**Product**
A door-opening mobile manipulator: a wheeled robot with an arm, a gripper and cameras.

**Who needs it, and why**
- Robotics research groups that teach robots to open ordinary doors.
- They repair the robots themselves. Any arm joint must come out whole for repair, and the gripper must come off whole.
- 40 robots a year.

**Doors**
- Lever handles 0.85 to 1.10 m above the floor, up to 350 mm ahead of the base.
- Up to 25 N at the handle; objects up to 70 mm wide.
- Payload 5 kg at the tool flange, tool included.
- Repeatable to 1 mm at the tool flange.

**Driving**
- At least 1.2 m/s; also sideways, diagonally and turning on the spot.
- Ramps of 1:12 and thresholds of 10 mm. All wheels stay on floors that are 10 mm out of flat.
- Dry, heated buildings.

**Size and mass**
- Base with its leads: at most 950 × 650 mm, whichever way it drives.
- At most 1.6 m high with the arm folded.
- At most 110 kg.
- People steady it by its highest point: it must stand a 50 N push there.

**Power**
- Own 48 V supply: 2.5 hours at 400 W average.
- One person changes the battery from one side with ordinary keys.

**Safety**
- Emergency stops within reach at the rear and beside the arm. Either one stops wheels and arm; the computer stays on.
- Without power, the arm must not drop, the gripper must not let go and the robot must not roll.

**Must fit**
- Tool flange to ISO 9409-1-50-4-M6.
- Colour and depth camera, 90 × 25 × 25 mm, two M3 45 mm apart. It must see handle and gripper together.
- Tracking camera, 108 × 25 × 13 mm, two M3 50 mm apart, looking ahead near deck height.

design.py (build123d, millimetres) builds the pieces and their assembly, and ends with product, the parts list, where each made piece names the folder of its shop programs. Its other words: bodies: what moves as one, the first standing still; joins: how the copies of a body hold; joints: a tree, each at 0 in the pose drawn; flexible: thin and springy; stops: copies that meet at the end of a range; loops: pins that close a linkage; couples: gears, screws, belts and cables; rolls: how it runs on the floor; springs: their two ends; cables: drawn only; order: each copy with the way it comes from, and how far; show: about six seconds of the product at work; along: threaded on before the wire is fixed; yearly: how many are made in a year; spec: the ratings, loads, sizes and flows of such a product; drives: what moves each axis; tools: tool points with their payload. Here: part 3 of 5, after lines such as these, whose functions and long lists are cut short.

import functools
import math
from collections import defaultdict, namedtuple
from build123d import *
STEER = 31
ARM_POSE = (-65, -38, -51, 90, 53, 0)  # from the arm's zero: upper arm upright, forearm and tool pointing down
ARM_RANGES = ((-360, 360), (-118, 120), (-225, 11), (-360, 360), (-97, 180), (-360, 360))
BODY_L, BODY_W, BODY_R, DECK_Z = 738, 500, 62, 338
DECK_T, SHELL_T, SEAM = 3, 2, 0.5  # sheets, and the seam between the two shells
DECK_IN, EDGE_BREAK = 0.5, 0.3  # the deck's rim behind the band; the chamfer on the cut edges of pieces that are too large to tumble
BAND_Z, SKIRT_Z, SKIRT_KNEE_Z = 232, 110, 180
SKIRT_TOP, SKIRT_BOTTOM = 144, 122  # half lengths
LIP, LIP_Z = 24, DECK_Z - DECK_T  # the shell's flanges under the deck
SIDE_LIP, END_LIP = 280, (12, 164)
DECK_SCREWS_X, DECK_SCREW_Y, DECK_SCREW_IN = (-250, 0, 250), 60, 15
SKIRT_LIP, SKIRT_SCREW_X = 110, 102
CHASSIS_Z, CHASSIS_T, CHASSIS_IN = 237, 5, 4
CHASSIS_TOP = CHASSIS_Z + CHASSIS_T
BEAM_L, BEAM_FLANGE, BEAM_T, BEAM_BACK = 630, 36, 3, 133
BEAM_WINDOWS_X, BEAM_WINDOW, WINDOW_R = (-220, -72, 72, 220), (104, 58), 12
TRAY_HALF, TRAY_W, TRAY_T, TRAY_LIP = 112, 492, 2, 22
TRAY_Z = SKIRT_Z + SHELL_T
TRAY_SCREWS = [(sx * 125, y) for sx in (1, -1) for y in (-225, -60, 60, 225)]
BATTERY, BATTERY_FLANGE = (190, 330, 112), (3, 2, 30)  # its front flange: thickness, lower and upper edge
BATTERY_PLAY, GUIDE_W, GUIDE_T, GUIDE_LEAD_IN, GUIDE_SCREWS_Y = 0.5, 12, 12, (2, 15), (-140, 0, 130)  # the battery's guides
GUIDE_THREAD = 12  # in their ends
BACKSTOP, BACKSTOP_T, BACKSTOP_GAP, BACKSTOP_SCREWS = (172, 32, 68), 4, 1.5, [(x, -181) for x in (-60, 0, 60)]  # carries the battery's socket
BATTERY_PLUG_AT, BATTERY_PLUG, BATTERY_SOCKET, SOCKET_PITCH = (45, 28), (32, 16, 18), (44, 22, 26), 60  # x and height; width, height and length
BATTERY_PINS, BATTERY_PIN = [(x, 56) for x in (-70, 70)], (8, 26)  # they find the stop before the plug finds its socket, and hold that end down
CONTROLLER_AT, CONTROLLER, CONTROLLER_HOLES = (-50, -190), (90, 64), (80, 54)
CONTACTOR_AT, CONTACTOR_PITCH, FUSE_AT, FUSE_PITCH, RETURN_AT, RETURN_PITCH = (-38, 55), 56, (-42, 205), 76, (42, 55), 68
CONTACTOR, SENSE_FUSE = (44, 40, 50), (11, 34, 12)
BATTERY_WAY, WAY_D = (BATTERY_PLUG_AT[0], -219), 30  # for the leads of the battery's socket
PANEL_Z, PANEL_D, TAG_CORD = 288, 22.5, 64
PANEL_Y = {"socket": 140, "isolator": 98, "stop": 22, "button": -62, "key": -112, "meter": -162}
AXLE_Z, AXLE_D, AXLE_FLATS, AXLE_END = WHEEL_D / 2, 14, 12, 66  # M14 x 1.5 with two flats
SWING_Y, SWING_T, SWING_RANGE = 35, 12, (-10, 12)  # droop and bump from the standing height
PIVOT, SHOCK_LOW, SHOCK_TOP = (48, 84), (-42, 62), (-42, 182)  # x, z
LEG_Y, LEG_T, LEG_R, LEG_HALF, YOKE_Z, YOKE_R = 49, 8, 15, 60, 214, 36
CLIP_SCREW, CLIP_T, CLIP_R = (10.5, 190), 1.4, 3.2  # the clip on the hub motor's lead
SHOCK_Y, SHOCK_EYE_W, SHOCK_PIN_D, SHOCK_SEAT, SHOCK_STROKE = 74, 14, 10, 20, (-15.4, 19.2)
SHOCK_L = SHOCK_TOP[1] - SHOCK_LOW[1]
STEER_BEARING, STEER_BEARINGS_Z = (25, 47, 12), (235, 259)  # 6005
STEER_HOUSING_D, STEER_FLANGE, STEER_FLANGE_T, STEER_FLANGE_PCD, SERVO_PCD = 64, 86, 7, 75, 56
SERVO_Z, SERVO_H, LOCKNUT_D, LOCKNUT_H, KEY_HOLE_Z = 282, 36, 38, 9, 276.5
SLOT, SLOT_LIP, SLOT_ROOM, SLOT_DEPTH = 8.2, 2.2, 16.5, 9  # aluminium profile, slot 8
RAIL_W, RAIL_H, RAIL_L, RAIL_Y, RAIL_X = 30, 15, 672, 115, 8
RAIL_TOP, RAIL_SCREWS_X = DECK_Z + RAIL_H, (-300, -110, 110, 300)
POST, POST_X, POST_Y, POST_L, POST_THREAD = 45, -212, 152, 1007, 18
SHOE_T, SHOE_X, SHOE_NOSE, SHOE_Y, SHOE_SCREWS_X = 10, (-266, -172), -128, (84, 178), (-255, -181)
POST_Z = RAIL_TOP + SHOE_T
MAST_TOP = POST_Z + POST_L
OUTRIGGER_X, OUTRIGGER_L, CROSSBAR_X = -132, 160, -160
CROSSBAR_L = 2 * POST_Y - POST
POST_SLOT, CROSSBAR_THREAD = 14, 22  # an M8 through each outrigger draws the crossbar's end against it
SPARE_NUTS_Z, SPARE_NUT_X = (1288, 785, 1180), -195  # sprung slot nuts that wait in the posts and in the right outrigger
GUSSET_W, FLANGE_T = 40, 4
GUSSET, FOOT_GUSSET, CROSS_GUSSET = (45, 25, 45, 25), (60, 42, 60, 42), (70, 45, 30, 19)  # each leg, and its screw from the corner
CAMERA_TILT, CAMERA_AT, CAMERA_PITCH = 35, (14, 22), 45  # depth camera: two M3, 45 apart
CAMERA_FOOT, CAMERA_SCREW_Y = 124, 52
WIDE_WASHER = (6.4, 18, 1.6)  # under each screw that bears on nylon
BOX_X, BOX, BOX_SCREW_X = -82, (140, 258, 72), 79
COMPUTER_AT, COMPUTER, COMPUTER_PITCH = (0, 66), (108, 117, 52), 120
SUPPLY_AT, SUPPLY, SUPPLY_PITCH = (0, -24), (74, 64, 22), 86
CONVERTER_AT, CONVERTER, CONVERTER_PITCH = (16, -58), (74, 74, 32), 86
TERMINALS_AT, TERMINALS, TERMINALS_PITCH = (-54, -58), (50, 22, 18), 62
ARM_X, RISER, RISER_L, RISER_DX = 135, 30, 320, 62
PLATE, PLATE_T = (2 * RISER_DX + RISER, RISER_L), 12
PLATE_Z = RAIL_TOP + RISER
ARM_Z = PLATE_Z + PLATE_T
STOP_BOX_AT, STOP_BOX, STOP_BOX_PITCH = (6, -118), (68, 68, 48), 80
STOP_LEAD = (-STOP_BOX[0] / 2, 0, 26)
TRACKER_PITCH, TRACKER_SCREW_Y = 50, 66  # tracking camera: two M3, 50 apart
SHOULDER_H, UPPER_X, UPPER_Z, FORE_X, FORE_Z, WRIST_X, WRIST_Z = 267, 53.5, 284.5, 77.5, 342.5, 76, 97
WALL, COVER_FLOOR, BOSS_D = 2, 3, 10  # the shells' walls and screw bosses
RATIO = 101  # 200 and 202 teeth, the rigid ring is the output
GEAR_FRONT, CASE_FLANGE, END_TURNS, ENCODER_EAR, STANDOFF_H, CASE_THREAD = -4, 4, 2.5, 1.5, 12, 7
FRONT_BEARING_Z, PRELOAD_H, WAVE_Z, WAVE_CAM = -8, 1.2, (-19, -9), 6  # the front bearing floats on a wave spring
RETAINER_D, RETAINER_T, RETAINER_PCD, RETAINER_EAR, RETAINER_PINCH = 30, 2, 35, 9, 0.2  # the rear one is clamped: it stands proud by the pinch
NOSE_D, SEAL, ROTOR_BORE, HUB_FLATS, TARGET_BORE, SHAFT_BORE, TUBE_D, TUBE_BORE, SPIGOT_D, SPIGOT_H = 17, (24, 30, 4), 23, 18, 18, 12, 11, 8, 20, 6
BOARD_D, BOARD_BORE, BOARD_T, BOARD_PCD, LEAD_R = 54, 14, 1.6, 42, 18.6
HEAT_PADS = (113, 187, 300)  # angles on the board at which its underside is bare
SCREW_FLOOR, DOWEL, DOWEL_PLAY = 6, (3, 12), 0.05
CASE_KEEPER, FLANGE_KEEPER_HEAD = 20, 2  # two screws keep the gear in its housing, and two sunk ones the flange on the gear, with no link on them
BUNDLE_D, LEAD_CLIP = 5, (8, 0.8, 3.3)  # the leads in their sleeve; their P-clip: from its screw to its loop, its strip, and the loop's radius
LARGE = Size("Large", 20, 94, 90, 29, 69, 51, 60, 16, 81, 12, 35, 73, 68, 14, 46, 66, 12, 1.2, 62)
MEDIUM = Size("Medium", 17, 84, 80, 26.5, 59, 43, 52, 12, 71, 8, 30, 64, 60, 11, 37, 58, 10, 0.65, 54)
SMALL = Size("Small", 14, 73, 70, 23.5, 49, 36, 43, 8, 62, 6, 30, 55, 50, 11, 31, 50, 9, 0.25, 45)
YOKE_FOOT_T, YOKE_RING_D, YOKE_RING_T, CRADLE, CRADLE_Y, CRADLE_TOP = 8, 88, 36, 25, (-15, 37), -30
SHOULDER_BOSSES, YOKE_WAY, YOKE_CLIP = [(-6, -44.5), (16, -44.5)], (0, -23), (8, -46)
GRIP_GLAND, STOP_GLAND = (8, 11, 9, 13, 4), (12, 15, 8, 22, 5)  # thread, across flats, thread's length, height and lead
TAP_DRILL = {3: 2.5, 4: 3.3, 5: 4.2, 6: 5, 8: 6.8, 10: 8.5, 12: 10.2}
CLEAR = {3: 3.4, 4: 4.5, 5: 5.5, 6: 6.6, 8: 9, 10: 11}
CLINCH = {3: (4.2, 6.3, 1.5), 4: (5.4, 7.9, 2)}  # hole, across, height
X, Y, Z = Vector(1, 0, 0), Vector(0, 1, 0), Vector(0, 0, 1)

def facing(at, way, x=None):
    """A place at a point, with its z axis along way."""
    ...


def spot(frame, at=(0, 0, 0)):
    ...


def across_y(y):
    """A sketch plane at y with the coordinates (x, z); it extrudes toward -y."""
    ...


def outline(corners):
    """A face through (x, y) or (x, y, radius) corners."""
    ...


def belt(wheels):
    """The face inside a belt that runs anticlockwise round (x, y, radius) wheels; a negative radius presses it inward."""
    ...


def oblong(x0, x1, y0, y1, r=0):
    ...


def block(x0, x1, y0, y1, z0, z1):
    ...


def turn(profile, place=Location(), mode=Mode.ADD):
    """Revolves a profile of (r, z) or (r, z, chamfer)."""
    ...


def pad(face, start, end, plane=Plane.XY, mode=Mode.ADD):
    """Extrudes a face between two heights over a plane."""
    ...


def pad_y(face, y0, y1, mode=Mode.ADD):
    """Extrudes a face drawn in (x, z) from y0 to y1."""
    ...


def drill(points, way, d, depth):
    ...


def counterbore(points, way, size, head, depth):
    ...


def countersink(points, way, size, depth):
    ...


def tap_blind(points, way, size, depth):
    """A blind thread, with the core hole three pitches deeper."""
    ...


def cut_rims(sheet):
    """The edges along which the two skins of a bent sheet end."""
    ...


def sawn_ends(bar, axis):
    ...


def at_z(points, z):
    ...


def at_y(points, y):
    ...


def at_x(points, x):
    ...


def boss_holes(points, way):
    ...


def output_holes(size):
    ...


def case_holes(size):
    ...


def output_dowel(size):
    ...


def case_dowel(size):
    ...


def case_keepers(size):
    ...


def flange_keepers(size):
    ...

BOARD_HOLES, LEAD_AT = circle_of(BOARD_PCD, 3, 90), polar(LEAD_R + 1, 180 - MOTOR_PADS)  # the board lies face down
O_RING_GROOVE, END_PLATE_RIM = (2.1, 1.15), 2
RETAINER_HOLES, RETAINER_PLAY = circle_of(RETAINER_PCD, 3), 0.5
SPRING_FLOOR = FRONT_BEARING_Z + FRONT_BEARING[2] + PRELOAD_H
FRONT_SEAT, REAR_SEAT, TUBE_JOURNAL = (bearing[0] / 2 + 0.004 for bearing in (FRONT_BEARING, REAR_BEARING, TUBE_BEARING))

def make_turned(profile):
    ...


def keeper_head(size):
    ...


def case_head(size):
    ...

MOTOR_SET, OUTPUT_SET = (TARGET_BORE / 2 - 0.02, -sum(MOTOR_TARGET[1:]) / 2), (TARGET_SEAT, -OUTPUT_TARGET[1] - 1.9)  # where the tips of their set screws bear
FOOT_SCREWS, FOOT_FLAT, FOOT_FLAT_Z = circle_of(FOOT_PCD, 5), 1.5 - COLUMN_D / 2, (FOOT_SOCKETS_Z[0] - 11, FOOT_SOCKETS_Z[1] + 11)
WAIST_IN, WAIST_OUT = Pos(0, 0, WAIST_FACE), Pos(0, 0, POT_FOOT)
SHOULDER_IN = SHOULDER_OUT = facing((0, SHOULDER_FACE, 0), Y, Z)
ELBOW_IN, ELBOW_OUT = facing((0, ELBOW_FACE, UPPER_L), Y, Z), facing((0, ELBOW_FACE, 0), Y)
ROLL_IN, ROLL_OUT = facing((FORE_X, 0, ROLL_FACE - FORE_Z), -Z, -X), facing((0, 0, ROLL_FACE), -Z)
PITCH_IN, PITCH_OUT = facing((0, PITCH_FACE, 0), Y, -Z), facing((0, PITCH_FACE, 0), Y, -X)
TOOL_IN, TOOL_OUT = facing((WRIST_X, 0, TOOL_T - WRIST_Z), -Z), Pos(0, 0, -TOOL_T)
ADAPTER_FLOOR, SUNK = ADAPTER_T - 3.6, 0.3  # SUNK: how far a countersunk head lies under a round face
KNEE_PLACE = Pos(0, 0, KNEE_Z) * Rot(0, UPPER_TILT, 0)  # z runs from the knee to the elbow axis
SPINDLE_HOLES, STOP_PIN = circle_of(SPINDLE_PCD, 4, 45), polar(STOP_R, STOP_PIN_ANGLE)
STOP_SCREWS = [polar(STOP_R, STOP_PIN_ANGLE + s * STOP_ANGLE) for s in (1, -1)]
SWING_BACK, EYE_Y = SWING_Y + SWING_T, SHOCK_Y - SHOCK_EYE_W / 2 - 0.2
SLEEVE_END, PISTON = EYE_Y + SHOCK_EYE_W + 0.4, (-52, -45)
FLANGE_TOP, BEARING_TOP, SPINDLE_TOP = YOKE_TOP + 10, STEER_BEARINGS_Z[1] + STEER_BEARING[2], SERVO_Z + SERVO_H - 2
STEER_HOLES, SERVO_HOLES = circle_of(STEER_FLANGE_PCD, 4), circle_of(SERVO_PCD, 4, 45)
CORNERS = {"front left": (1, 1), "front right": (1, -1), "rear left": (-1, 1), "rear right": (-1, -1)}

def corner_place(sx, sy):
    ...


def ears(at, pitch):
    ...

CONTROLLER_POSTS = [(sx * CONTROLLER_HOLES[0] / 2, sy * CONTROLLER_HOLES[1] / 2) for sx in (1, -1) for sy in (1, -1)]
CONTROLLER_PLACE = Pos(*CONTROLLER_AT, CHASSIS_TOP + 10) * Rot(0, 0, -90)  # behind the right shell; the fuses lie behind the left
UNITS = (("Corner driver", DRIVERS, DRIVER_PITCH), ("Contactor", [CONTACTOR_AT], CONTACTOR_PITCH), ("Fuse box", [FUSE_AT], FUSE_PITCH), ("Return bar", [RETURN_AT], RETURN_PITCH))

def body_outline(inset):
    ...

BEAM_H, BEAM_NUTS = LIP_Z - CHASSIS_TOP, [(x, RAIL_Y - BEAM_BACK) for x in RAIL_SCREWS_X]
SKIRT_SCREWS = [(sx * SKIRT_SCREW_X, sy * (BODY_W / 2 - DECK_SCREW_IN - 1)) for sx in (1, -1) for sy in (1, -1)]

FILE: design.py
def make_battery_tray():
    t, x, top = TRAY_T, TRAY_HALF, CHASSIS_Z
    half = [(x, TRAY_Z, 2 * t), (x, top - t, t), (x + TRAY_LIP, top - t), (x + TRAY_LIP, top), (x - t, top, 2 * t), (x - t, TRAY_Z + t, t)]
    with BuildPart() as tray:
        pad_y(outline(half + [(-p[0], *p[1:]) for p in half[::-1]]), -TRAY_W / 2, TRAY_W / 2)
        chamfer(cut_rims(tray), EDGE_BREAK)
        drill(at_z(TRAY_SCREWS, top), -Z, CLEAR[5], t)
        drill(at_z(GUIDE_SCREWS + BACKSTOP_SCREWS, TRAY_Z), Z, CLEAR[4], t)
        drill(at_z(SKIRT_SCREWS, TRAY_Z), Z, CLINCH[3][0], t)
    return tray.part


GUIDE_X, GUIDE_END, BACKSTOP_Y = BATTERY[0] / 2 + BATTERY_PLAY, BATTERY[1] / 2, -BATTERY[1] / 2 - BACKSTOP_GAP
GUIDE_CORNERS = [(GUIDE_X, -GUIDE_END, 2), (GUIDE_X + GUIDE_W, -GUIDE_END, 2), (GUIDE_X + GUIDE_W, GUIDE_END), (GUIDE_X + GUIDE_LEAD_IN[0], GUIDE_END), (GUIDE_X, GUIDE_END - GUIDE_LEAD_IN[1], 30)]
GUIDE_SCREWS = [(side * (GUIDE_X + GUIDE_W / 2), y) for side in (1, -1) for y in GUIDE_SCREWS_Y]
BATTERY_SCREWS = [(side * (GUIDE_X + (GUIDE_W + GUIDE_LEAD_IN[0]) / 2), GUIDE_T / 2) for side in (1, -1)]  # x and height
SOCKET_SCREWS = ears(BATTERY_PLUG_AT, SOCKET_PITCH)


def make_battery_guide():
    """The battery's flange is screwed to its end."""
    with BuildPart() as guide:
        pad(outline(GUIDE_CORNERS), 0, GUIDE_T)
        drill(at_z(GUIDE_SCREWS[:3], 0), Z, 4, GUIDE_T)
        tap_blind(at_y(BATTERY_SCREWS[:1], GUIDE_END), -Y, 5, GUIDE_THREAD)
    return guide.part

def about_plug(size, play=0, radius=2):
    """A face about the battery plug's middle."""
    x, z = BATTERY_PLUG_AT
    return oblong(x - size[0] / 2 - play, x + size[0] / 2 + play, z - size[1] / 2 - play, z + size[1] / 2 + play, radius)


PLUG_WINDOW, PIN_HOLE = about_plug(BATTERY_PLUG, 1.5), BATTERY_PIN[0] + 1


def make_battery_stop():
    (width, foot, height), t, y = BACKSTOP, BACKSTOP_T, BACKSTOP_Y
    with BuildPart() as stop:
        pad(outline([(y - foot, 0), (y, 0, 2 * t), (y, height), (y - t, height), (y - t, t, t), (y - foot, t)]), -width / 2, width / 2, Plane.YZ)
        pad_y(PLUG_WINDOW, y - t, y, Mode.SUBTRACT)
        drill(at_y(BATTERY_PINS, y), -Y, PIN_HOLE, t)
        drill(at_y(SOCKET_SCREWS, y), -Y, 4, t)
        drill(at_z(BACKSTOP_SCREWS, 0), Z, 4, t)
    return stop.part


SOCKET_Y = BACKSTOP_Y - BACKSTOP_T


def make_battery_socket():
    with BuildPart() as socket:
        pad_y(about_plug(BATTERY_SOCKET), SOCKET_Y - BATTERY_SOCKET[2], SOCKET_Y)
        pad_y(about_plug((SOCKET_PITCH + 12, BATTERY_SOCKET[1])), SOCKET_Y - 4, SOCKET_Y)
        pad_y(about_plug(BATTERY_PLUG, 0.2), -GUIDE_END - BATTERY_PLUG[2] - 1.5, SOCKET_Y, Mode.SUBTRACT)
        drill(at_y(SOCKET_SCREWS, SOCKET_Y), -Y, CLEAR[4], 4)
    return socket.part


def deck_screws(side):
    return [(x, side * (BODY_W / 2 - DECK_SCREW_IN)) for x in DECK_SCREWS_X] + [(s * (BODY_L / 2 - DECK_SCREW_IN), side * DECK_SCREW_Y) for s in (1, -1)]


RELIEF = (2, 6)  # notches beside each flange (wide, deep)
SKIRT = [(SKIRT_TOP, SKIRT_KNEE_Z, 30), (SKIRT_BOTTOM, SKIRT_Z, 5)]


def lip(edge, out, z, up):
    """The section of a flange that is bent inward from a wall."""
    t, bend = SHELL_T, 2 * SHELL_T
    return outline([(edge, z - up * bend), (edge, z, bend), (edge - out * LIP, z), (edge - out * LIP, z - up * t), (edge - out * t, z - up * t, t), (edge - out * t, z - up * bend)])


def side_flange(side, half, z, up):
    y = BODY_W / 2
    add(block(-half - RELIEF[0], half + RELIEF[0], -y, y, *sorted((z, z - up * RELIEF[1]))), mode=Mode.SUBTRACT)
    add(block(-half, half, *sorted((side * y, side * (y - SHELL_T))), *sorted((z - up * 2 * SHELL_T, z - up * RELIEF[1]))))
    pad(lip(side * y, side, z, up), -half, half, Plane.YZ)


def skirt(side, top):
    corners = [(SKIRT_TOP, top), *SKIRT]
    pad_y(outline(corners + [(-p[0], *p[1:]) for p in corners[::-1]]), *sorted((side * BODY_W / 2, side * (BODY_W / 2 - SHELL_T))))
    side_flange(side, SKIRT_LIP, SKIRT_Z, -1)
    drill([(x, y, SKIRT_Z) for x, y in SKIRT_SCREWS if y * side > 0], Z, CLEAR[3], SHELL_T)


def band_section(side):
    t, x, y = SHELL_T, BODY_L / 2, BODY_W / 2
    plan = [(-x, SEAM / 2), (-x, y, BODY_R), (x, y, BODY_R), (x, SEAM / 2), (x - t, SEAM / 2), (x - t, y - t, BODY_R - t), (t - x, y - t, BODY_R - t), (t - x, SEAM / 2)]
    return outline([(p[0], side * p[1], *p[2:]) for p in plan])


def make_body_shell(side):
    """Half of the white band; side 1 is the left, and the right one is in one with its skirt."""
    t, x, ends = SHELL_T, BODY_L / 2, sorted(side * v for v in END_LIP)
    with BuildPart() as shell:
        pad(band_section(side), BAND_Z, LIP_Z)
        side_flange(side, SIDE_LIP, LIP_Z, 1)
        if side < 0:
            skirt(side, BAND_Z + 1)
        for end in (1, -1):
            wall = sorted((end * x, end * (x - t)))
            add(block(*wall, ends[0] - RELIEF[0], ends[1] + RELIEF[0], LIP_Z - RELIEF[1], LIP_Z), mode=Mode.SUBTRACT)
            add(block(*wall, *ends, LIP_Z - RELIEF[1], LIP_Z - 2 * t))
            pad_y(lip(end * x, end, LIP_Z, 1), *ends)
        chamfer([edge for edge in cut_rims(shell) if not edge.is_closed], EDGE_BREAK)
        drill(at_z(deck_screws(side), LIP_Z), -Z, CLINCH[3][0], t)
        drill([(-x, py, PANEL_Z) for py in PANEL_Y.values() if py * side > 0], X, PANEL_D, t)
    return shell.part


def make_battery_cover():
    """The left skirt comes off by two screws, and the battery slides out."""
    with BuildPart() as cover:
        skirt(1, BAND_Z - SEAM)
    return cover.part


RAIL_HOLES = [(x, s * RAIL_Y) for s in (1, -1) for x in RAIL_SCREWS_X]


def make_deck():
    with BuildPart() as deck:
        pad(body_outline(DECK_IN), 0, DECK_T)
        chamfer(deck.edges().filter_by(Plane.XY), EDGE_BREAK)
        countersink(at_z(deck_screws(1) + deck_screws(-1), DECK_T), -Z, 3, DECK_T)
        drill(at_z(RAIL_HOLES, 0), Z, CLEAR[4], DECK_T)
    return deck.part


def eared_box(size, pitch, radius=4, ear=4):
    """A bought unit's case on z = 0, with a mounting ear at each end of x."""
    length, width, height = size
    pad(oblong(-length / 2, length / 2, -width / 2, width / 2, radius), 0, height)
    pad(belt([(-pitch / 2, 0, 6), (pitch / 2, 0, 6)]), 0, ear)
    drill(at_z(ears((0, 0), pitch), 0), Z, CLEAR[4], ear)


def make_unit(size, pitch, fins=0):
    with BuildPart() as unit:
        eared_box(size, pitch)
        for k in range(fins):
            y = (k - (fins - 1) / 2) * (size[1] - 8) / fins
            add(block(-size[0], size[0], y - 2, y + 2, size[2] - 5, size[2]), mode=Mode.SUBTRACT)
    return unit.part


def make_battery():
    """A slide-in pack: handle and flange at its left end, plug and guide pins at the right."""
    (length, width, height), (t, low, high), (pin, pin_l) = BATTERY, BATTERY_FLANGE, BATTERY_PIN
    with BuildPart() as battery:
        pad(oblong(-length / 2, length / 2, -width / 2, width / 2, 8), 0, height)
        pad(oblong(-55, 55, width / 2 - 10, width / 2 + 36, 10), 50, 62)
        pad(oblong(-45, 45, width / 2, width / 2 + 26, 4), 50, 62, mode=Mode.SUBTRACT)
        pad_y(oblong(-GUIDE_X - GUIDE_W, GUIDE_X + GUIDE_W, low, high, 2), width / 2, width / 2 + t)
        drill(at_y(BATTERY_SCREWS, width / 2), Y, CLEAR[5], t)
        pad_y(about_plug(BATTERY_PLUG), -width / 2 - BATTERY_PLUG[2], -width / 2)
        for at in at_y(BATTERY_PINS, -width / 2):
            turn([(0, 0), (pin / 2, 0), (pin / 2, pin_l - 6), (1, pin_l), (0, pin_l)], facing(at, -Y))
    return battery.part


def make_contactor():
    """Its switched terminal is the thread on top."""
    with BuildPart() as contactor:
        eared_box(CONTACTOR, CONTACTOR_PITCH)
        drill([(0, 0, CONTACTOR[2])], -Z, 5, 8)
    return contactor.part


def make_sense_fuse():
    """A fuse holder with a lug, which lies on z = 0."""
    width, length, height = SENSE_FUSE
    with BuildPart() as holder:
        pad(belt([(0, 0, 5), (0, -10, 5)]), 0, 2)
        pad(oblong(-width / 2, width / 2, 5 - length, -7, 2), 0, height)
        drill([(0, 0, 0)], Z, CLEAR[5], 2)
    return holder.part


def make_stop_box():
    with BuildPart() as box:
        eared_box(STOP_BOX, STOP_BOX_PITCH)
        drill([STOP_LEAD], X, STOP_GLAND[0], STOP_GLAND[2] + 2)
    return box.part


def make_controller_board():
    with BuildPart() as board:
        pad(oblong(-CONTROLLER[0] / 2, CONTROLLER[0] / 2, -CONTROLLER[1] / 2, CONTROLLER[1] / 2, 3), 0, BOARD_T)
        drill(at_z(CONTROLLER_POSTS, 0), Z, 3.2, BOARD_T)
    return board.part


PANEL_HEADS = {"socket": [(14, 0), (14, 3), (10, 3), (10, 8), (11.5, 8), (11.5, 20, 1), (8, 20), (8, 32), (5, 38), (0, 38)],
               "isolator": [(19, 0), (19, 6, 2), (9, 6), (9, 14), (15, 14), (15, 28, 4), (0, 28)],
               "stop": [(15, 0), (15, 8, 1), (9, 8), (9, 13), (16, 13), (16, 21), (11, 25), (0, 26)],
               "button": [(12.5, 0), (12.5, 2.5, 1), (8, 2.5), (8, 4), (0, 4)],
               "key": [(15, 0), (15, 8, 2), (0, 8)], "meter": [(12, 0), (12, 1), (0, 1)]}


def make_panel_fitting(kind):
    """For a 22 mm panel hole; z points out of the panel."""
    with BuildPart() as fitting:
        turn([(0, -26), (9.5, -26), (9.5, -12), (11, -12), (11, 0), *PANEL_HEADS[kind]])
        if kind == "key":
            pad(belt([(0, 9, 4), (0, 26, 11)]), -2, 2, Plane.XZ.rotated((0, 0, 90)))
            drill([(-3, 0, 31)], X, 4, 6)
        if kind == "meter":
            pad(oblong(-22, 22, -22, 22, 5), 0, 5)
            pad(oblong(-16, 16, 0, 15, 1), 4, 5, mode=Mode.SUBTRACT)
    return fitting.part


def make_key_tag():
    with BuildPart() as tag:
        pad(belt([(0, 0, 6), (0, -16, 12)]), -1, 1)
        drill([(0, 0, -1)], Z, 4, 2)
        drill([(0, -17, -1)], Z, 12, 2)
    return tag.part


# ================================================================ deck fittings and mast
def slot_section(depth=SLOT_DEPTH):
    """The slot below y = 0."""
    half = [(SLOT / 2, 1), (SLOT / 2, -SLOT_LIP), (SLOT_ROOM / 2, -SLOT_LIP), (SLOT_ROOM / 2, SLOT_DEPTH - depth - 4.5), (4, -depth)]
    return outline(half + [(-x, y) for x, y in half[::-1]])


def square_profile(side):
    """A slot in each face, and a core hole that takes M8."""
    with BuildSketch() as section:
        RectangleRounded(side, side, 2)
        with PolarLocations(side / 2, 4):
            add(slot_section(SLOT_DEPTH if side < POST else POST_SLOT).rotate(Axis.Z, -90), mode=Mode.SUBTRACT)
        Circle(TAP_DRILL[8] / 2, mode=Mode.SUBTRACT)
        if side == POST:
            with GridLocations(31, 31, 2, 2):
                RectangleRounded(9.5, 9.5, 1.5, mode=Mode.SUBTRACT)
    return section.face()


def rail_profile():
    with BuildSketch() as section:
        add(oblong(-RAIL_W / 2, RAIL_W / 2, -RAIL_H, 0, 1))
        add(slot_section(), mode=Mode.SUBTRACT)
        with Locations((-10, -10.5), (10, -10.5)):
            Circle(2.1, mode=Mode.SUBTRACT)
    return section.face()


def make_deck_rail():
    with BuildPart() as rail:
        pad(rail_profile(), -RAIL_L / 2, RAIL_L / 2, Plane.YZ)
        chamfer(sawn_ends(rail, Axis.X), EDGE_BREAK)
        drill([(x - RAIL_X, 0, -RAIL_H) for x in RAIL_SCREWS_X], Z, CLEAR[4], RAIL_H - SLOT_DEPTH)
    return rail.part


OUTRIGGER_SCREW = (0, POST / 2, CROSSBAR_X - OUTRIGGER_X + OUTRIGGER_L / 2)


def make_outrigger():
    with BuildPart() as bar:
        pad(square_profile(POST), 0, OUTRIGGER_L)
        counterbore([OUTRIGGER_SCREW], -Y, 8, POST_SLOT, POST)
    return bar.part


def make_crossbar():
    with BuildPart() as bar:
        pad(square_profile(POST), 0, CROSSBAR_L)
        for end, way in ((0, Z), (CROSSBAR_L, -Z)):
            drill([(0, 0, end)], way, 8, CROSSBAR_THREAD)
    return bar.part


def make_mast_post():
    with BuildPart() as post:
        pad(square_profile(POST), 0, POST_L)
        chamfer(sawn_ends(post, Axis.Z), EDGE_BREAK)
        drill([(0, 0, 0)], Z, 8, POST_THREAD)
    return post.part


def make_riser():
    with BuildPart() as riser:
        pad(square_profile(RISER), -RISER_L / 2, RISER_L / 2)
        chamfer(sawn_ends(riser, Axis.Z), EDGE_BREAK)
        drill([(0, -RISER / 2, s * RAIL_Y) for s in (1, -1)], Y, CLEAR[6], RISER)
    return riser.part


PLATE_SCREWS = [(sx * RISER_DX, sy * RAIL_Y) for sx in (1, -1) for sy in (1, -1)]


def arm_plate_outline():
    with BuildSketch() as sketch:
        RectangleRounded(*PLATE, 5)
        add(oblong(-38, 38, 82, 146, 12), mode=Mode.SUBTRACT)
        Circle(35, mode=Mode.SUBTRACT)
    return sketch.face()


def make_arm_plate():
    with BuildPart() as plate:
        pad(arm_plate_outline(), 0, PLATE_T)
        chamfer(plate.edges().filter_by(Plane.XY), EDGE_BREAK)
        drill(at_z(PLATE_SCREWS, 0), Z, CLEAR[6], PLATE_T)
        drill(at_z(FOOT_SCREWS, 0), Z, 5, PLATE_T)
        drill(at_z(ears(STOP_BOX_AT, STOP_BOX_PITCH), 0), Z, 4, PLATE_T)
    return plate.part


def shoe_threads(side):
    return [(POST_X + POST / 2 + FOOT_GUSSET[1], side * POST_Y), (POST_X, side * (POST_Y - POST / 2 - GUSSET[1]))]


def make_post_shoe(side):
    """Bridges from the rail down to the deck, and carries a post; z = 0 is the rail's top."""
    step = RAIL_Y + RAIL_W / 2 + 1
    plan = [(SHOE_X[0], SHOE_Y[0], 6), (SHOE_X[1], SHOE_Y[0], 6), (SHOE_X[1], step, 7), (SHOE_NOSE, step, 3), (SHOE_NOSE, SHOE_Y[1], 6), (POST_X - 32, SHOE_Y[1], 12), (SHOE_X[0], step, 12)]
    with BuildPart() as shoe:
        pad(outline([(x, side * y, r) for x, y, r in plan]), -RAIL_H, SHOE_T)
        add(block(-300, 0, -step, step, -RAIL_H, 0), mode=Mode.SUBTRACT)
        counterbore([(x, side * RAIL_Y, SHOE_T) for x in SHOE_SCREWS_X], -Z, 6, SHOE_T - FLANGE_T, SHOE_T)
        counterbore([(POST_X, side * POST_Y, -RAIL_H)], Z, 8, RAIL_H, RAIL_H + SHOE_T)
        drill(at_z(shoe_threads(side), SHOE_T), -Z, 6, RAIL_H + SHOE_T)
    return shoe.part


def make_gusset(length, along, height, up):
    """A corner bracket between the faces x = 0 and z = 0, with a rib at each side."""
    t, w = FLANGE_T, GUSSET_W / 2
    with BuildPart() as gusset:
        pad_y(outline([(0, 0), (length, 0), (length, t), (t, height), (0, height)]), -w, w)
        pad_y(outline([(t, t, 2), (2 * length, t), (t, 2 * height)]), t - w, w - t, Mode.SUBTRACT)
        drill([(along, 0, 0)], Z, CLEAR[6], t)
        drill([(0, 0, up)], X, CLEAR[6], t)
    return gusset.part


CAMERA_PLACE = Pos(CAMERA_AT[0], 0, CAMERA_AT[1]) * Rot(0, CAMERA_TILT, 0)  # the middle of its back; it looks along x
CAMERA_HOLES, TRACKER_HOLES = ([(s * pitch / 2, 0) for s in (1, -1)] for pitch in (CAMERA_PITCH, TRACKER_PITCH))


def make_camera_bracket():
    top, back, low = ((CAMERA_PLACE * Pos(x, 0, z)).position for x, z in ((0, 11), (-5, 11), (0, -22)))
    with BuildPart() as bracket:
        pad(oblong(-POST / 2 + 2, 9, -CAMERA_FOOT / 2, CAMERA_FOOT / 2, 4), 0, FLANGE_T)
        pad_y(outline([(low.X, low.Z), (top.X, top.Z), (back.X, back.Z), (-10, FLANGE_T - 1), (low.X, FLANGE_T - 1)]), -32, 32)
        drill([(0, s * CAMERA_SCREW_Y, 0) for s in (1, -1)], Z, CLEAR[6], FLANGE_T)
        boss_holes([(CAMERA_PLACE * Pos(0, y, z)).position for y, z in CAMERA_HOLES], (CAMERA_PLACE * Pos(-X)).position - CAMERA_PLACE.position)
    return bracket.part


def make_camera(width, depth, holes, lenses):
    with BuildPart() as camera:
        pad(belt([(s * (width - 25) / 2, 0, 12.5) for s in (-1, 1)]), 0, depth, Plane.YZ)
        drill(at_x(holes, 0), X, 3, 4)
        drill([(depth, y, 0) for y in lenses], -X, 10, 1)
    return camera.part


def make_tracker_bracket():
    with BuildPart() as bracket:
        pad(oblong(-TRACKER_SCREW_Y - 10, TRACKER_SCREW_Y + 10, -13, 13, 4), 0, FLANGE_T, Plane.YZ)
        pad(oblong(-36, 36, -12, 12, 4), FLANGE_T, 7, Plane.YZ)
        drill([(0, s * TRACKER_SCREW_Y, 0) for s in (1, -1)], X, CLEAR[6], FLANGE_T)
        boss_holes(at_x(TRACKER_HOLES, 7), -X)
    return bracket.part


BOX_SCREWS = [(sx * BOX_SCREW_X, sy * RAIL_Y) for sx in (1, -1) for sy in (1, -1)]
# what lies on the control box and on the computer is screwed into their lids
BOX_THREADS = ears(COMPUTER_AT, COMPUTER_PITCH) + ears(CONVERTER_AT, CONVERTER_PITCH) + [(TERMINALS_AT[0], TERMINALS_AT[1] + s * TERMINALS_PITCH / 2) for s in (1, -1)]


def make_control_box():
    length, width, height = BOX
    with BuildPart() as box:
        pad_y(oblong(-length / 2, length / 2, 0, height, 5), -width / 2, width / 2)
        pad(oblong(-BOX_SCREW_X - 8, BOX_SCREW_X + 8, -width / 2, width / 2, 4), 0, FLANGE_T)
        for k in range(6):
            pad_y(oblong(16 * k - 44, 16 * k - 38, 20, 52, 2), -width / 2, 2 - width / 2, Mode.SUBTRACT)  # vents
        drill(at_z(BOX_SCREWS, 0), Z, CLEAR[6], FLANGE_T)
        drill(at_z(BOX_THREADS, height), -Z, 4, 7)
    return box.part


def make_computer():
    with BuildPart() as computer:
        eared_box(COMPUTER, COMPUTER_PITCH, 10)
        drill(at_z(ears(SUPPLY_AT, SUPPLY_PITCH), COMPUTER[2]), -Z, 4, 7)
        for x in (-30, -10, 14):
            add(block(x - 7, x + 7, -COMPUTER[1] / 2, 3 - COMPUTER[1] / 2, 16, 23), mode=Mode.SUBTRACT)  # sockets
    return computer.part


def make_stop_knob():
    return make_turned([(0, 0), (14, 0), (14, 9, 1), (10, 9), (10, 15), (20, 15), (20, 22), (14, 27), (0, 29)])


# ================================================================ where each copy stands, what it moves with, and the order of assembly
# Screws without a lock nut go in with medium thread lock, and the output flanges with flange sealant. The arm's cap screws are of class 12.9: an M3,
# at 1.8 N m, clamps with 3 kN, so the outputs hold 216, 140 and 77 N m by friction and the cases 219, 128 and 84, twice the peaks. A dowel clocks each.
# Dowels are m6, and pressed into holes that are reamed under size; the cranks have spring pins.
places, bodies = defaultdict(list), defaultdict(list, base=[])
joins, joints, couples, loops, drives, stops, springs, cables = ([] for _ in range(8))
HERE, HEADING = Location(), Rot(0, 0, 90)  # the robot is laid out with x forward, and stands facing +y


def point(frame, at=(0, 0, 0)):
    return [round(v, 4) for v in spot(HEADING * frame, at)]


def aim(frame, way):
    return [round(v, 6) for v in spot(HEADING * frame, way) - spot(HEADING * frame)]


def last(piece):
    return f"{piece}-{len(places[piece])}"


def put(piece, body, *where):
    names = []
    for place in where:
        places[piece].append(HEADING * place)
        names.append(last(piece))
    bodies[body] += names
    return names


def step(names, frame=HERE, way=None, travel=0):
    return {"put": names} if way is None else {"put": names, "from": aim(frame, way), "travel": travel}


def fit(piece, body, frame, way=None, travel=0, at=(HERE,), onto=None):
    """One step: copies of a piece come from way. onto: (the piece that they are joined to, how)."""
    names = put(piece, body, *(frame * place for place in at))
    joins.extend([name, last(onto[0]), onto[1]] for name in names if onto)
    return step(names, frame, way, travel)


def screw(piece, body, frame, points, way, travel=0):
    """One step: screws or nuts that bear at the points, and come from way."""
    return fit(piece, body, frame, way, travel or int(piece.rpartition("x")[2]) + 8, [facing(p, way) for p in points])


def group(name, steps, frame, way, travel):
    return [{"group": name, "steps": steps}, step(["@" + name], frame, way, travel)]


def bearing(name, outer_body, inner_body, place):
    return put(f"{name} outer ring", outer_body, place) + put(f"{name} inner ring", inner_body, place)


def hinge(name, on, moves, frame, at, axis, limits=None, **more):
    joints.append({"name": name, "type": "hinge", "on": on, "moves": moves, "at": point(frame, at), "axis": aim(frame, axis), **({"range": list(limits)} if limits else {}), **more})


def wheel_corner(name, sx, sy):
    fixed, hand = corner_place(sx, sy), sx * sy
    turned = fixed * Rot(0, 0, STEER)
    leg, arm, wheel, damper, rod = (f"{name} {part}" for part in ("leg", "swing arm", "wheel", "damper", "damper rod"))
    pivot, shock_top, shock_low, stop_pin, clip_screw, *stop_screws = ((hand * u, v) for u, v in (PIVOT, SHOCK_TOP, SHOCK_LOW, STOP_PIN, CLIP_SCREW, *STOP_SCREWS))
    plate, arm_place = ("Wheel leg", across_y(SWING_BACK).location) if hand > 0 else ("Mirrored wheel leg", facing((0, SWING_Y, 0), Y, -X))
    along_y = lambda x, z: facing((x, 0, z), Y)
    swing = [fit("Swing arm", arm, turned, at=[arm_place]), fit("Swing bush", arm, turned, Y, 16, [along_y(*pivot)], ("Swing arm", "press"))]  # the bush goes in greased
    top = turned * Pos(shock_top[0], SHOCK_Y, shock_top[1])
    strut = put("Damper body", damper, top) + put("Damper rod", rod, top)
    coil = put("Suspension spring", damper, top * Pos(0, 0, SHOCK_SEAT - SHOCK_L))
    hub = turned * along_y(0, AXLE_Z)
    lower, upper = (bearing("Steering bearing", "base", leg, fixed * Pos(0, 0, z)) for z in STEER_BEARINGS_Z)
    steps = [fit(plate, leg, turned), fit("Stop pin", leg, turned, Z, 12, [Pos(*stop_pin, YOKE_Z + 2)], (plate, "press")), fit("Steering spindle", leg, turned, Z, 20),
             screw("Cap screw M6x12", leg, turned, at_z(SPINDLE_HOLES, FLANGE_TOP - 6), Z), step(lower, fixed, Z, 85), fit("Steering spacer", leg, turned, Z, 75),
             fit("Cable clip", leg, turned, Y, 10, [Pos(0, LEG_Y + LEG_T, CLIP_SCREW[1]) * Rot(0, 90 - 90 * hand, 0)]), screw("Button screw M4x6", leg, turned, at_y([clip_screw], LEG_Y + LEG_T + CLIP_T), Y),
             *group(f"{name} swing", swing, turned, -Y, 20), fit("Swing pin", leg, turned, -Y, 48, [along_y(*pivot)]), screw("Lock nut M12", leg, turned, at_y([pivot], LEG_Y + LEG_T), Y, 20),
             step(put("Hub motor stator", arm, hub) + put("Hub motor rotor", wheel, hub) + put("Tyre", wheel, hub), turned, -Y, 70),
             screw("Axle nut", arm, turned, [(0, SWING_BACK, AXLE_Z)], Y, 24),
             fit("Upper damper sleeve", leg, turned, Y, 20, [along_y(*shock_top)]), fit("Lower damper sleeve", arm, turned, Y, 20, [along_y(*shock_low)]),
             step(strut + coil, turned, Y, 25)]
    for at, body, kind in ((shock_top, leg, "Cap screw M6x35"), (shock_low, arm, "Cap screw M6x45")):
        steps += [screw("Washer M6", body, turned, at_y([at], SLEEVE_END), Y, 10), screw(kind, body, turned, at_y([at], SLEEVE_END + 1.6), Y)]
    servo = fixed * Pos(0, 0, SERVO_Z) * Rot(0, 0, 90 - 90 * hand)
    steps = [fit("Steering housing", "base", fixed, Z, 20), screw("Cap screw M5x12", "base", fixed, at_z(STEER_HOLES, CHASSIS_TOP + STEER_FLANGE_T), Z),
             screw("Cap screw M5x8", "base", fixed, at_z(stop_screws, CHASSIS_Z), -Z), *group(f"{name} corner", steps, fixed, -Z, 90),
             step(upper, fixed, Z, 60), fit("Spindle locknut", leg, turned, Z, 50, [Pos(0, 0, BEARING_TOP)]),  # the bearing is pressed by both its rings at once; 40 N m, with a socket
             step(put("Steering servo", "base", servo) + put("Steering servo output", leg, turned * Pos(0, 0, SERVO_Z)), fixed, Z, 45),
             screw("Cap screw M4x45", "base", fixed, at_z(SERVO_HOLES, SERVO_Z + SERVO_H), Z), fit("Spindle bush", leg, turned, Z, 10, [Pos(0, 0, SPINDLE_TOP)], ("Steering spindle", "press"))]
    joins.extend([[lower[1], last("Steering spindle"), "press"], [upper[1], last("Steering spindle"), "press"], [upper[0], last("Steering housing"), "press"]])
    hinge(f"{name} steer", "base", leg, fixed, (0, 0, CHASSIS_Z), Z, (-90 - STEER, 90 - STEER))
    hinge(f"{name} swing", leg, arm, turned, (pivot[0], SWING_Y + SWING_T / 2, pivot[1]), Y * hand, SWING_RANGE)
    hinge(f"{name} wheel", arm, wheel, turned, (0, 0, AXLE_Z), Y * -sy)
    hinge(f"{name} damper", leg, damper, top, (0, 0, 0), Y, (-8, 8))
    joints.append({"name": f"{name} stroke", "type": "slide", "on": damper, "moves": rod, "at": point(top, (0, 0, -68)), "axis": aim(top, Z), "range": list(SHOCK_STROKE)})
    loops.append({"between": [rod, arm], "at": point(top, (0, 0, -SHOCK_L)), "axis": aim(top, Y)})
    stops.extend({"joint": f"{name} swing", "at": end, "between": strut} for end in SWING_RANGE)
    springs.append({"copy": coil[0], "from": [damper, point(top, (0, 0, -SHOCK_SEAT))], "to": [rod, point(top, (0, 0, SHOCK_SEAT - SHOCK_L))]})
    drives.append({"joint": f"{name} steer", "by": [last("Steering servo"), last("Steering servo output")], "rated": 14, "peak": 35, "speed": 180})
    drives.append({"joint": f"{name} wheel", "by": [last("Hub motor stator"), last("Hub motor rotor")], "rated": 8, "peak": 22, "speed": 860, "brake": True})
    return steps


def ear_screws(frame, pitch, length=10):
    return screw(f"Cap screw M4x{length}", "base", frame, at_z(ears((0, 0), pitch), 4), Z)


PANEL = {kind: facing((-BODY_L / 2, y, PANEL_Z), -X) for kind, y in PANEL_Y.items()}
PANEL_PIECES = {"socket": "Power and CAN socket", "isolator": "Battery isolator", "stop": "Rear stop button", "button": "Start button", "key": "Key switch", "meter": "Battery meter"}
SENSE_FUSE_PLACE = Pos(*CONTACTOR_AT, CHASSIS_TOP + CONTACTOR[2])
TAG = Pos(-BODY_L / 2 - 31, PANEL_Y["key"], PANEL_Z - TAG_CORD) * Rot(90, 0, 0)


def base():
    steps = [fit("Chassis plate", "base", Pos(0, 0, CHASSIS_Z))]
    beams = [Rot(0, 0, angle) * Pos(0, BEAM_BACK, CHASSIS_TOP) for angle in (0, 180)]
    for beam in beams:
        steps += [fit("Chassis beam", "base", beam, Z, 20, onto=("Chassis plate", "weld")),  # stitch welds
                  fit("Clinch nut M4", "base", beam, -Z, 5, [facing(p, -Z) for p in at_z(BEAM_NUTS, BEAM_H - BEAM_T)], ("Chassis beam", "press"))]
    for k, beam in enumerate(beams):
        steps.append(fit("Window grommet", "base", beam, Y, 8, [facing((x, -BEAM_T, BEAM_H / 2), Y) for x in BEAM_WINDOWS_X]))
        joins.extend([name, f"Chassis beam-{k + 1}", "press"] for name in steps[-1]["put"])
    steps.append(fit("Battery lead bush", "base", Pos(*BATTERY_WAY, CHASSIS_TOP), Z, 8, onto=("Chassis plate", "press")))
    for name, (sx, sy) in CORNERS.items():
        steps += wheel_corner(name, sx, sy)
    floor = Pos(0, 0, TRAY_Z + TRAY_T)
    backstop = [fit("Battery stop", "base", floor), fit("Battery socket", "base", floor, -Y, 10), screw("Button screw M4x8", "base", floor, at_y(SOCKET_SCREWS, SOCKET_Y - 4), -Y)]
    tray = [fit("Battery tray", "base", HERE), fit("Clinch nut M3", "base", floor, Z, 5, [Pos(p) for p in SKIRT_SCREWS], ("Battery tray", "press")),
            fit("Battery guide", "base", floor, Z, 10, [HERE, Pos(0, 0, GUIDE_T) * Rot(0, 180, 0)]), screw("Button screw M4x8", "base", HERE, at_z(GUIDE_SCREWS, TRAY_Z), -Z),
            *group("battery stop", backstop, floor, Z, 10), screw("Button screw M4x6", "base", HERE, at_z(BACKSTOP_SCREWS, TRAY_Z), -Z)]
    steps += [*group("battery bay", tray, HERE, -Z, 140), screw("Button screw M5x8", "base", HERE, at_z(TRAY_SCREWS, CHASSIS_Z - TRAY_T), -Z)]
    for piece, spots, pitch in UNITS:
        steps += [fit(piece, "base", HERE, Z, 100, [Pos(*at, CHASSIS_TOP) for at in spots]), screw("Cap screw M4x10", "base", HERE, at_z([p for at in spots for p in ears(at, pitch)], CHASSIS_TOP + 4), Z)]
    steps += [fit("Sense fuse", "base", SENSE_FUSE_PLACE, Z, 50), screw("Cap screw M5x8", "base", SENSE_FUSE_PLACE, [(0, 0, 2)], Z)]
    steps += [screw("Short standoff", "base", CONTROLLER_PLACE, at_z(CONTROLLER_POSTS, -10), Z, 12), fit("Vehicle controller board", "base", CONTROLLER_PLACE, Z, 90),
              screw("Button screw M3x6", "base", CONTROLLER_PLACE, at_z(CONTROLLER_POSTS, BOARD_T), Z)]
    for side, piece in ((1, "Left body shell"), (-1, "Right body shell")):
        shell = [fit(piece, "base", HERE), fit("Clinch nut M3", "base", HERE, -Z, 5, [facing(p, -Z) for p in at_z(deck_screws(side), LIP_Z - SHELL_T)], (piece, "press"))]
        steps += group(piece.lower(), shell, HERE, Y * side, 290)
    steps += [fit("Battery", "base", floor, Y, 420), screw("Cap screw M5x12", "base", floor, at_y(BATTERY_SCREWS, GUIDE_END + BATTERY_FLANGE[0]), Y),
              fit("Battery cover", "base", HERE, Y, 30), screw("Button screw M3x6", "base", HERE, at_z(SKIRT_SCREWS, SKIRT_Z), -Z)]
    steps += [fit(PANEL_PIECES[kind], "base", place, Z, 30) for kind, place in PANEL.items()]
    steps += [screw("Panel nut", "base", HERE, [(SHELL_T - BODY_L / 2, y, PANEL_Z) for y in PANEL_Y.values()], X, 26), fit("Key tag", "base", TAG, Z, 20)]
    steps += [fit("Deck", "base", Pos(0, 0, LIP_Z), Z, 20), screw("Countersunk screw M3x8", "base", HERE, at_z(deck_screws(1) + deck_screws(-1), DECK_Z), Z),
              fit("Deck rail", "base", HERE, Z, 20, [Pos(RAIL_X, s * RAIL_Y, RAIL_TOP) for s in (1, -1)])]
    for x in (*SHOE_SCREWS_X, BOX_X - BOX_SCREW_X, BOX_X + BOX_SCREW_X, ARM_X - RISER_DX, ARM_X + RISER_DX):
        steps.append(fit("Slot nut", "base", HERE, X, RAIL_X + RAIL_L / 2 + 12 - x, [Pos(x, s * RAIL_Y, RAIL_TOP) for s in (1, -1)]))
    return steps + [screw("Cap screw M4x16", "base", HERE, at_z(RAIL_HOLES, RAIL_TOP - SLOT_DEPTH), Z)]


BOX_PLACE = Pos(BOX_X, 0, RAIL_TOP)
COMPUTER_PLACE, CONVERTER_PLACE = (BOX_PLACE * Pos(*at, BOX[2]) for at in (COMPUTER_AT, CONVERTER_AT))
TERMINALS_PLACE = BOX_PLACE * Pos(*TERMINALS_AT, BOX[2]) * Rot(0, 0, 90)
SUPPLY_PLACE = COMPUTER_PLACE * Pos(*SUPPLY_AT, COMPUTER[2])
STOP_BOX_PLACE = Pos(ARM_X + STOP_BOX_AT[0], STOP_BOX_AT[1], ARM_Z)
TRACKER_PLACE = Pos(ARM_X + RISER_DX + RISER / 2, 0, RAIL_TOP + RISER / 2)


def slot_nuts(frame, points, face, along, travel):
    """Nuts that slide into a profile's face from its end."""
    return fit("Slot nut", "base", frame, along, travel, [facing(p, face, along) for p in points])


def nylon_screws(frame, points, way, travel=0):
    """M6 screws on wide washers, which spread their pull over a printed flange."""
    return [screw("Wide washer M6", "base", frame, points, way, 5), screw("Cap screw M6x12", "base", frame, [Vector(p) + way * WIDE_WASHER[2] for p in points], way, travel)]


def spare_nut(at, face, along, travel, profile):
    return fit("Sprung slot nut", "base", HERE, along, travel, [facing(at, face, along)], (profile, "clamp"))

def deck_fittings():
    steps = [fit("Arm control box", "base", BOX_PLACE, Z, 20), screw("Cap screw M6x12", "base", BOX_PLACE, at_z(BOX_SCREWS, FLANGE_T), Z)]
    for piece, place, pitch in (("Computer", COMPUTER_PLACE, COMPUTER_PITCH), ("Arm converter", CONVERTER_PLACE, CONVERTER_PITCH), ("Computer converter", SUPPLY_PLACE, SUPPLY_PITCH),
                                ("Terminal block", TERMINALS_PLACE, TERMINALS_PITCH)):
        steps += [fit(piece, "base", place, Z, 20), ear_screws(place, pitch)]
    bracket_screws = [(0, s * TRACKER_SCREW_Y, 0) for s in (1, -1)]
    tracker = [fit("Tracker bracket", "base", TRACKER_PLACE), fit("Tracking camera", "base", TRACKER_PLACE, X, 15, [Pos(7, 0, 0)]), screw("Button screw M3x6", "base", TRACKER_PLACE, at_x(TRACKER_HOLES, 7 - COVER_FLOOR), -X)]
    return steps + [fit("Riser", "base", HERE, Z, 20, [Pos(ARM_X + s * RISER_DX, 0, RAIL_TOP + RISER / 2) * Rot(90, 0, 0) for s in (1, -1)]),
                    slot_nuts(TRACKER_PLACE, bracket_screws, X, Y, 240), fit("Arm plate", "base", Pos(ARM_X, 0, PLATE_Z), Z, 20),
                    screw("Cap screw M6x50", "base", Pos(ARM_X, 0, ARM_Z), at_z(PLATE_SCREWS, 0), Z), *group("tracker", tracker, HERE, X, 20),
                    *nylon_screws(TRACKER_PLACE * Pos(FLANGE_T, 0, 0), bracket_screws, X),
                    step(put("Stop box", "base", STOP_BOX_PLACE) + put("Stop knob", "base", STOP_BOX_PLACE * Pos(0, 0, STOP_BOX[2])), HERE, Z, 20), ear_screws(STOP_BOX_PLACE, STOP_BOX_PITCH),
                    screw("Stop box gland", "base", STOP_BOX_PLACE, [STOP_LEAD], -X, 12)]


CAMERA_BRACKET = Pos(CROSSBAR_X, 0, MAST_TOP + POST)


def gusset(piece, sizes, corner, x_way, z_way, nylon=False):
    """A corner bracket and its two screws; its legs run along x_way and z_way."""
    frame = facing(corner, z_way, x_way)
    steps = [fit(piece, "base", frame, X + Z, 15)]
    for at, way in (((sizes[1], 0, FLANGE_T), Z), ((FLANGE_T, 0, sizes[3]), X)):
        steps += nylon_screws(frame, [at], way, 13) if nylon else [screw("Cap screw M6x12", "base", frame, [at], way, 13)]
    return steps


def mast():
    front, rear, top, steps = POST_X + POST / 2, POST_X - POST / 2, MAST_TOP + POST / 2, []
    for side, shoe in ((1, "Left post shoe"), (-1, "Right post shoe")):
        y, inner = side * POST_Y, side * (POST_Y - POST / 2)
        post = [fit("Mast post", "base", Pos(POST_X, y, POST_Z)), slot_nuts(HERE, [(front, y, POST_Z + FOOT_GUSSET[1])], X, -Z, 55), slot_nuts(HERE, [(POST_X, inner, POST_Z + GUSSET[1])], -Y * side, -Z, 40),
                slot_nuts(HERE, [(front, y, MAST_TOP - GUSSET[1])], X, Z, 40), fit(shoe, "base", Pos(0, 0, RAIL_TOP), -Z, 20), screw("Cap screw M8x25", "base", HERE, [(POST_X, y, RAIL_TOP)], -Z, 45),
                *gusset("Foot gusset", FOOT_GUSSET, (front, y, POST_Z), X, Z), *gusset("Gusset", GUSSET, (POST_X, inner, POST_Z), -Y * side, Z)]
        spares = [((rear, y, SPARE_NUTS_Z[0]), -X), ((POST_X, inner, SPARE_NUTS_Z[1]), -Y)] if side > 0 else [((rear, y, SPARE_NUTS_Z[2]), -X)]
        steps += group(shoe.lower(), post + [spare_nut(at, face, Z, MAST_TOP + 12 - at[2], "Mast post") for at, face in spares], HERE, Z, 20)
    steps.append(screw("Cap screw M6x12", "base", HERE, [(x, s * RAIL_Y, RAIL_TOP + FLANGE_T) for x in SHOE_SCREWS_X for s in (1, -1)], Z))
    back, feet = CROSSBAR_X - POST / 2, [(0, s * CAMERA_SCREW_Y, 0) for s in (1, -1)]
    head = [fit("Crossbar", "base", facing((CROSSBAR_X, -CROSSBAR_L / 2, top), Y)), slot_nuts(CAMERA_BRACKET, feet, Z, Y, 200)]
    for side in (1, -1):
        inner, outrigger = side * (POST_Y - POST / 2), facing((OUTRIGGER_X - OUTRIGGER_L / 2, side * POST_Y, top), X, -Z * side)
        head += [slot_nuts(HERE, [(back, inner - side * CROSS_GUSSET[1], top)], -X, Y * side, 56), fit("Outrigger", "base", outrigger, Y, 10),
                 screw("Cap screw M8x50", "base", outrigger, [Vector(OUTRIGGER_SCREW) - Y * POST_SLOT], Y),
                 slot_nuts(HERE, [(back - CROSS_GUSSET[3], inner, top)], -Y * side, -X, 25), slot_nuts(HERE, [(front + GUSSET[1], side * POST_Y, MAST_TOP)], -Z, -X, 60),
                 *gusset("Blue gusset", CROSS_GUSSET, (back, inner, top), -Y * side, -X, nylon=True)]
    head.append(spare_nut((SPARE_NUT_X, -POST_Y - POST / 2, top), -Y, -X, 30, "Outrigger"))
    steps += group("mast head", head, HERE, Z, 20)
    for side in (1, -1):
        steps += gusset("Gusset", GUSSET, (front, side * POST_Y, MAST_TOP), X, -Z)
    lens = CAMERA_BRACKET * CAMERA_PLACE
    camera = [fit("Camera bracket", "base", CAMERA_BRACKET), fit("Depth camera", "base", lens, X, 30), screw("Button screw M3x6", "base", lens, at_x(CAMERA_HOLES, -COVER_FLOOR), -X, 25)]
    return steps + [*group("camera", camera, HERE, Z, 20), *nylon_screws(CAMERA_BRACKET * Pos(0, 0, FLANGE_T), feet, Z)]


FOOT_FRAME = Pos(ARM_X, 0, ARM_Z)
SHOULDER = FOOT_FRAME * Pos(0, 0, SHOULDER_H) * Rot(0, 0, ARM_POSE[0])
UPPER_ARM = SHOULDER * Rot(0, ARM_POSE[1], 0)
ELBOW = UPPER_ARM * Pos(UPPER_X, 0, UPPER_Z) * Rot(0, ARM_POSE[2], 0)
FOREARM = ELBOW * Pos(FORE_X, 0, -FORE_Z) * Rot(0, 0, -ARM_POSE[3])
WRIST = FOREARM * Rot(0, ARM_POSE[4], 0)
TOOL = WRIST * Pos(WRIST_X, 0, -WRIST_Z) * Rot(0, 0, -ARM_POSE[5]) * Rot(0, 180, 0)
KNEE = UPPER_ARM * KNEE_PLACE
Axis6 = namedtuple("Axis6", "name size on moves case output rated peak")
# Lasting torque: the motors give 1.0, 0.52 and 0.36 N m, times 101 at 80%; the gears bear 64, 51 and 14 N m on average, and 107, 70 and 36 at peak.
# All are wound for 0.06 N m an ampere: 19 V of the rail's 24 at 180 degrees a second. The rated torques take 13.2, 8.7 and 2.9 A, the peaks 20.6, 13.4 and 7.4.
# The brakes hold 121, 66 and 25 N m at the joints, and slip under the gears' momentary limits of 191, 143 and 70.
AXES = [Axis6("J1 waist", LARGE, "base", "shoulder", FOOT_FRAME * WAIST_IN, SHOULDER * WAIST_OUT, 64, 100),
        Axis6("J2 shoulder", LARGE, "shoulder", "upper arm", SHOULDER * SHOULDER_IN, UPPER_ARM * SHOULDER_OUT, 64, 100),
        Axis6("J3 elbow", MEDIUM, "upper arm", "elbow", KNEE * ELBOW_IN, ELBOW * ELBOW_OUT, 42, 65),
        Axis6("J4 roll", MEDIUM, "elbow", "forearm", ELBOW * ROLL_IN, FOREARM * ROLL_OUT, 42, 65),
        Axis6("J5 pitch", SMALL, "forearm", "wrist", FOREARM * PITCH_IN, WRIST * PITCH_OUT, 14, 36),
        Axis6("J6 roll", SMALL, "wrist", "hand", WRIST * TOOL_IN, TOOL * TOOL_OUT, 14, 36)]


def board_place(axis):
    return axis.case * Pos(0, 0, axis.size.board) * Rot(0, 180, 0)


def standoff_stud(size):
    return 18 if size is LARGE else 16


def joint_module(index):
    """A joint is built and run in on the bench, with the next joint's lead soldered on and hanging out of its output.
    The lead of the joint before is plugged into its board; then it goes into its link from the gear's end."""
    axis, at_tool = AXES[index], index == len(AXES) - 1
    name, size, on, moves, case, out = axis[:6]
    rotor, kind, back, board = f"{name} rotor", size.name, case * Pos(0, 0, size.brake_back), board_place(axis)
    housing, plate, flange, spindle, tube = (f"{kind} {piece}" for piece in ("joint housing", "end plate", "output flange", "motor shaft", "cable tube"))
    dowel = lambda at, middle: [Pos(*at, middle - DOWEL[1] / 2)]
    steps = [fit(housing, on, case), fit("Joint dowel", on, case, -Z, 12, dowel(case_dowel(size), size.back - CASE_FLANGE / 2), (housing, "press")), fit(f"{kind} stator", on, case, Z, 60, onto=(housing, "glue"))]
    rear, front = bearing("Rear bearing", on, rotor, case * Pos(0, 0, size.rear_bearing)), bearing("Front bearing", moves, rotor, case * Pos(0, 0, FRONT_BEARING_Z))
    steady, retainer = bearing("Tube bearing", rotor, moves, case * Pos(0, 0, size.tube_bearing)), case * Pos(0, 0, size.rear_bearing - RETAINER_T)
    steps += [step(rear, case, -Z, 10), fit("Bearing retainer", on, retainer, -Z, 6), screw("Countersunk screw M3x6", on, retainer, at_z(RETAINER_HOLES, 0), -Z)]
    shaft = [fit(spindle, rotor, case), fit(f"{kind} rotor", rotor, case, -Z, 45, onto=(spindle, "glue"))]
    lid = [fit(plate, on, case), fit("Shaft seal", on, case, Z, 8, [Pos(0, 0, size.back)], (plate, "press")), fit(f"{kind} O-ring", on, case, Z, 5, [Pos(0, 0, size.back - O_RING_GROOVE[1] / 2)])]
    gear = put(f"{kind} flexspline", on, case) + put(f"{kind} circular spline", moves, out) + put(f"{kind} wave generator", rotor, case)
    output = [fit(flange, moves, out), fit("Joint dowel", moves, out, Z, 10, dowel(output_dowel(size), GEAR_FRONT / 2), (flange, "press")), fit(tube, moves, out, -Z, 15, onto=(flange, "press"))]
    circuit = [fit("Drive board", on, board), fit("Board bush" if at_tool else "Lead grip", on, board, Z, 5, [Pos(0, 0, BOARD_T)], ("Drive board", "press"))]
    if not at_tool:
        output.append(fit("Tube bush", moves, out, Z, 6, [Pos(0, 0, SPIGOT_H)], (tube, "press")))
    joins.extend([*([copy, last(spindle), "press"] for copy in (rear[1], gear[2], front[1])), [steady[1], last(tube), "press"]])
    steps += [*group(f"{name} shaft", shaft, case, Z, 85),  # the rear bearing's inner ring is backed up through the retainer while the shaft is pressed in
              fit("Shaft ring", rotor, case, -Z, 22, [Pos(0, 0, size.rear_bearing)], (spindle, "snap")), *group(f"{name} end plate", lid, case, Z, 40),
              step(gear, case, Z, 35), screw(f"Cap screw M3x{CASE_KEEPER}", on, case, at_z(case_keepers(size), keeper_head(size)), Z, 40),
              step(front, case, Z, 10), fit("Wave spring", moves, out, Z, 6, [Pos(0, 0, SPRING_FLOOR - PRELOAD_H)]), *group(f"{name} output", output, case, Z, 94),
              screw("Button screw M3x6", moves, out, at_z(flange_keepers(size), -FLANGE_KEEPER_HEAD), Z), step(steady, case, -Z, 18),
              step(put(f"{kind} brake", on, case) + put(f"{kind} brake disc", rotor, case), case, -Z, 30)]
    target = lambda piece, body, tip: [fit(piece, body, back, -Z, 15), screw("Set screw M3x4", body, back, [(tip[0] + 4, 0, tip[1])], X)]
    steps += [*target("Motor encoder target", rotor, MOTOR_SET), fit("Encoder read head", on, back, -Z, 15), screw(f"Joint standoff {standoff_stud(size)}", on, back, at_z(BOARD_HOLES, -ENCODER_EAR), -Z, 22),
              *target("Output encoder target", moves, OUTPUT_SET), fit("Thermal pad", on, board, Z, 15, [Rot(0, 0, angle) for angle in HEAT_PADS], (f"{kind} brake", "glue")),
              *group(f"{name} board", circuit, board, Z, 10), screw("Button screw M3x6", on, board, at_z(BOARD_HOLES[:2] if at_tool else BOARD_HOLES, BOARD_T), Z)]
    if at_tool:
        steps.append(screw("Clip standoff", on, board, at_z(BOARD_HOLES[2:], BOARD_T), Z, 10))
    hinge(name, on, moves, case, (0, 0, -12), Z, [limit - ARM_POSE[index] for limit in ARM_RANGES[index]])
    hinge(rotor, on, rotor, case, (0, 0, sum(size.core) / 2), Z)
    couples.append({"follows": rotor, "drive": name, "ratio": RATIO, "between": [gear[2], gear[1]], "unit": True})
    drives.append({"joint": name, "by": [last(f"{kind} stator"), last(f"{kind} rotor")], "rated": axis.rated, "peak": axis.peak, "speed": 180, "brake": True})
    return [*group(f"{name} module", steps, case, Z, 65), screw(f"Cap screw M3x{size.case_screw}", on, case, at_z(case_holes(size), case_head(size)), Z)]


def output_screws(index):
    axis = AXES[index]
    return screw("Cap screw M3x16", axis.moves, axis.output, at_z(output_holes(axis.size), SCREW_FLOOR), Z, 20)


def collar_screws(body, frame, places, length):
    return [screw(f"Countersunk screw M4x{length}", body, frame, [at - out * SUNK], out) for at, out in places]


def lead_clip(body, frame):
    """Holds the leads beyond their slack turn; frame: the loop's foot, with y out of the face, z along the leads and x toward the screw."""
    return [fit("Lead clip", body, frame, Y, 8), screw("Button screw M3x6", body, frame, [(LEAD_CLIP[0], LEAD_CLIP[1], 0)], Y)]


def cover(piece, body, frame, points, way, travel=60, length=8):
    """A shell, and the screws that hold its bosses on the frame."""
    return [fit(piece, body, frame, way, travel), screw(f"Button screw M3x{length}", body, frame, [Vector(p) + way * COVER_FLOOR for p in points], way, 35)]


YOKE_CLIP_PLACE = SHOULDER * facing((YOKE_CLIP[0] - LEAD_CLIP[0], CRADLE_Y[0], YOKE_CLIP[1]), -Z)
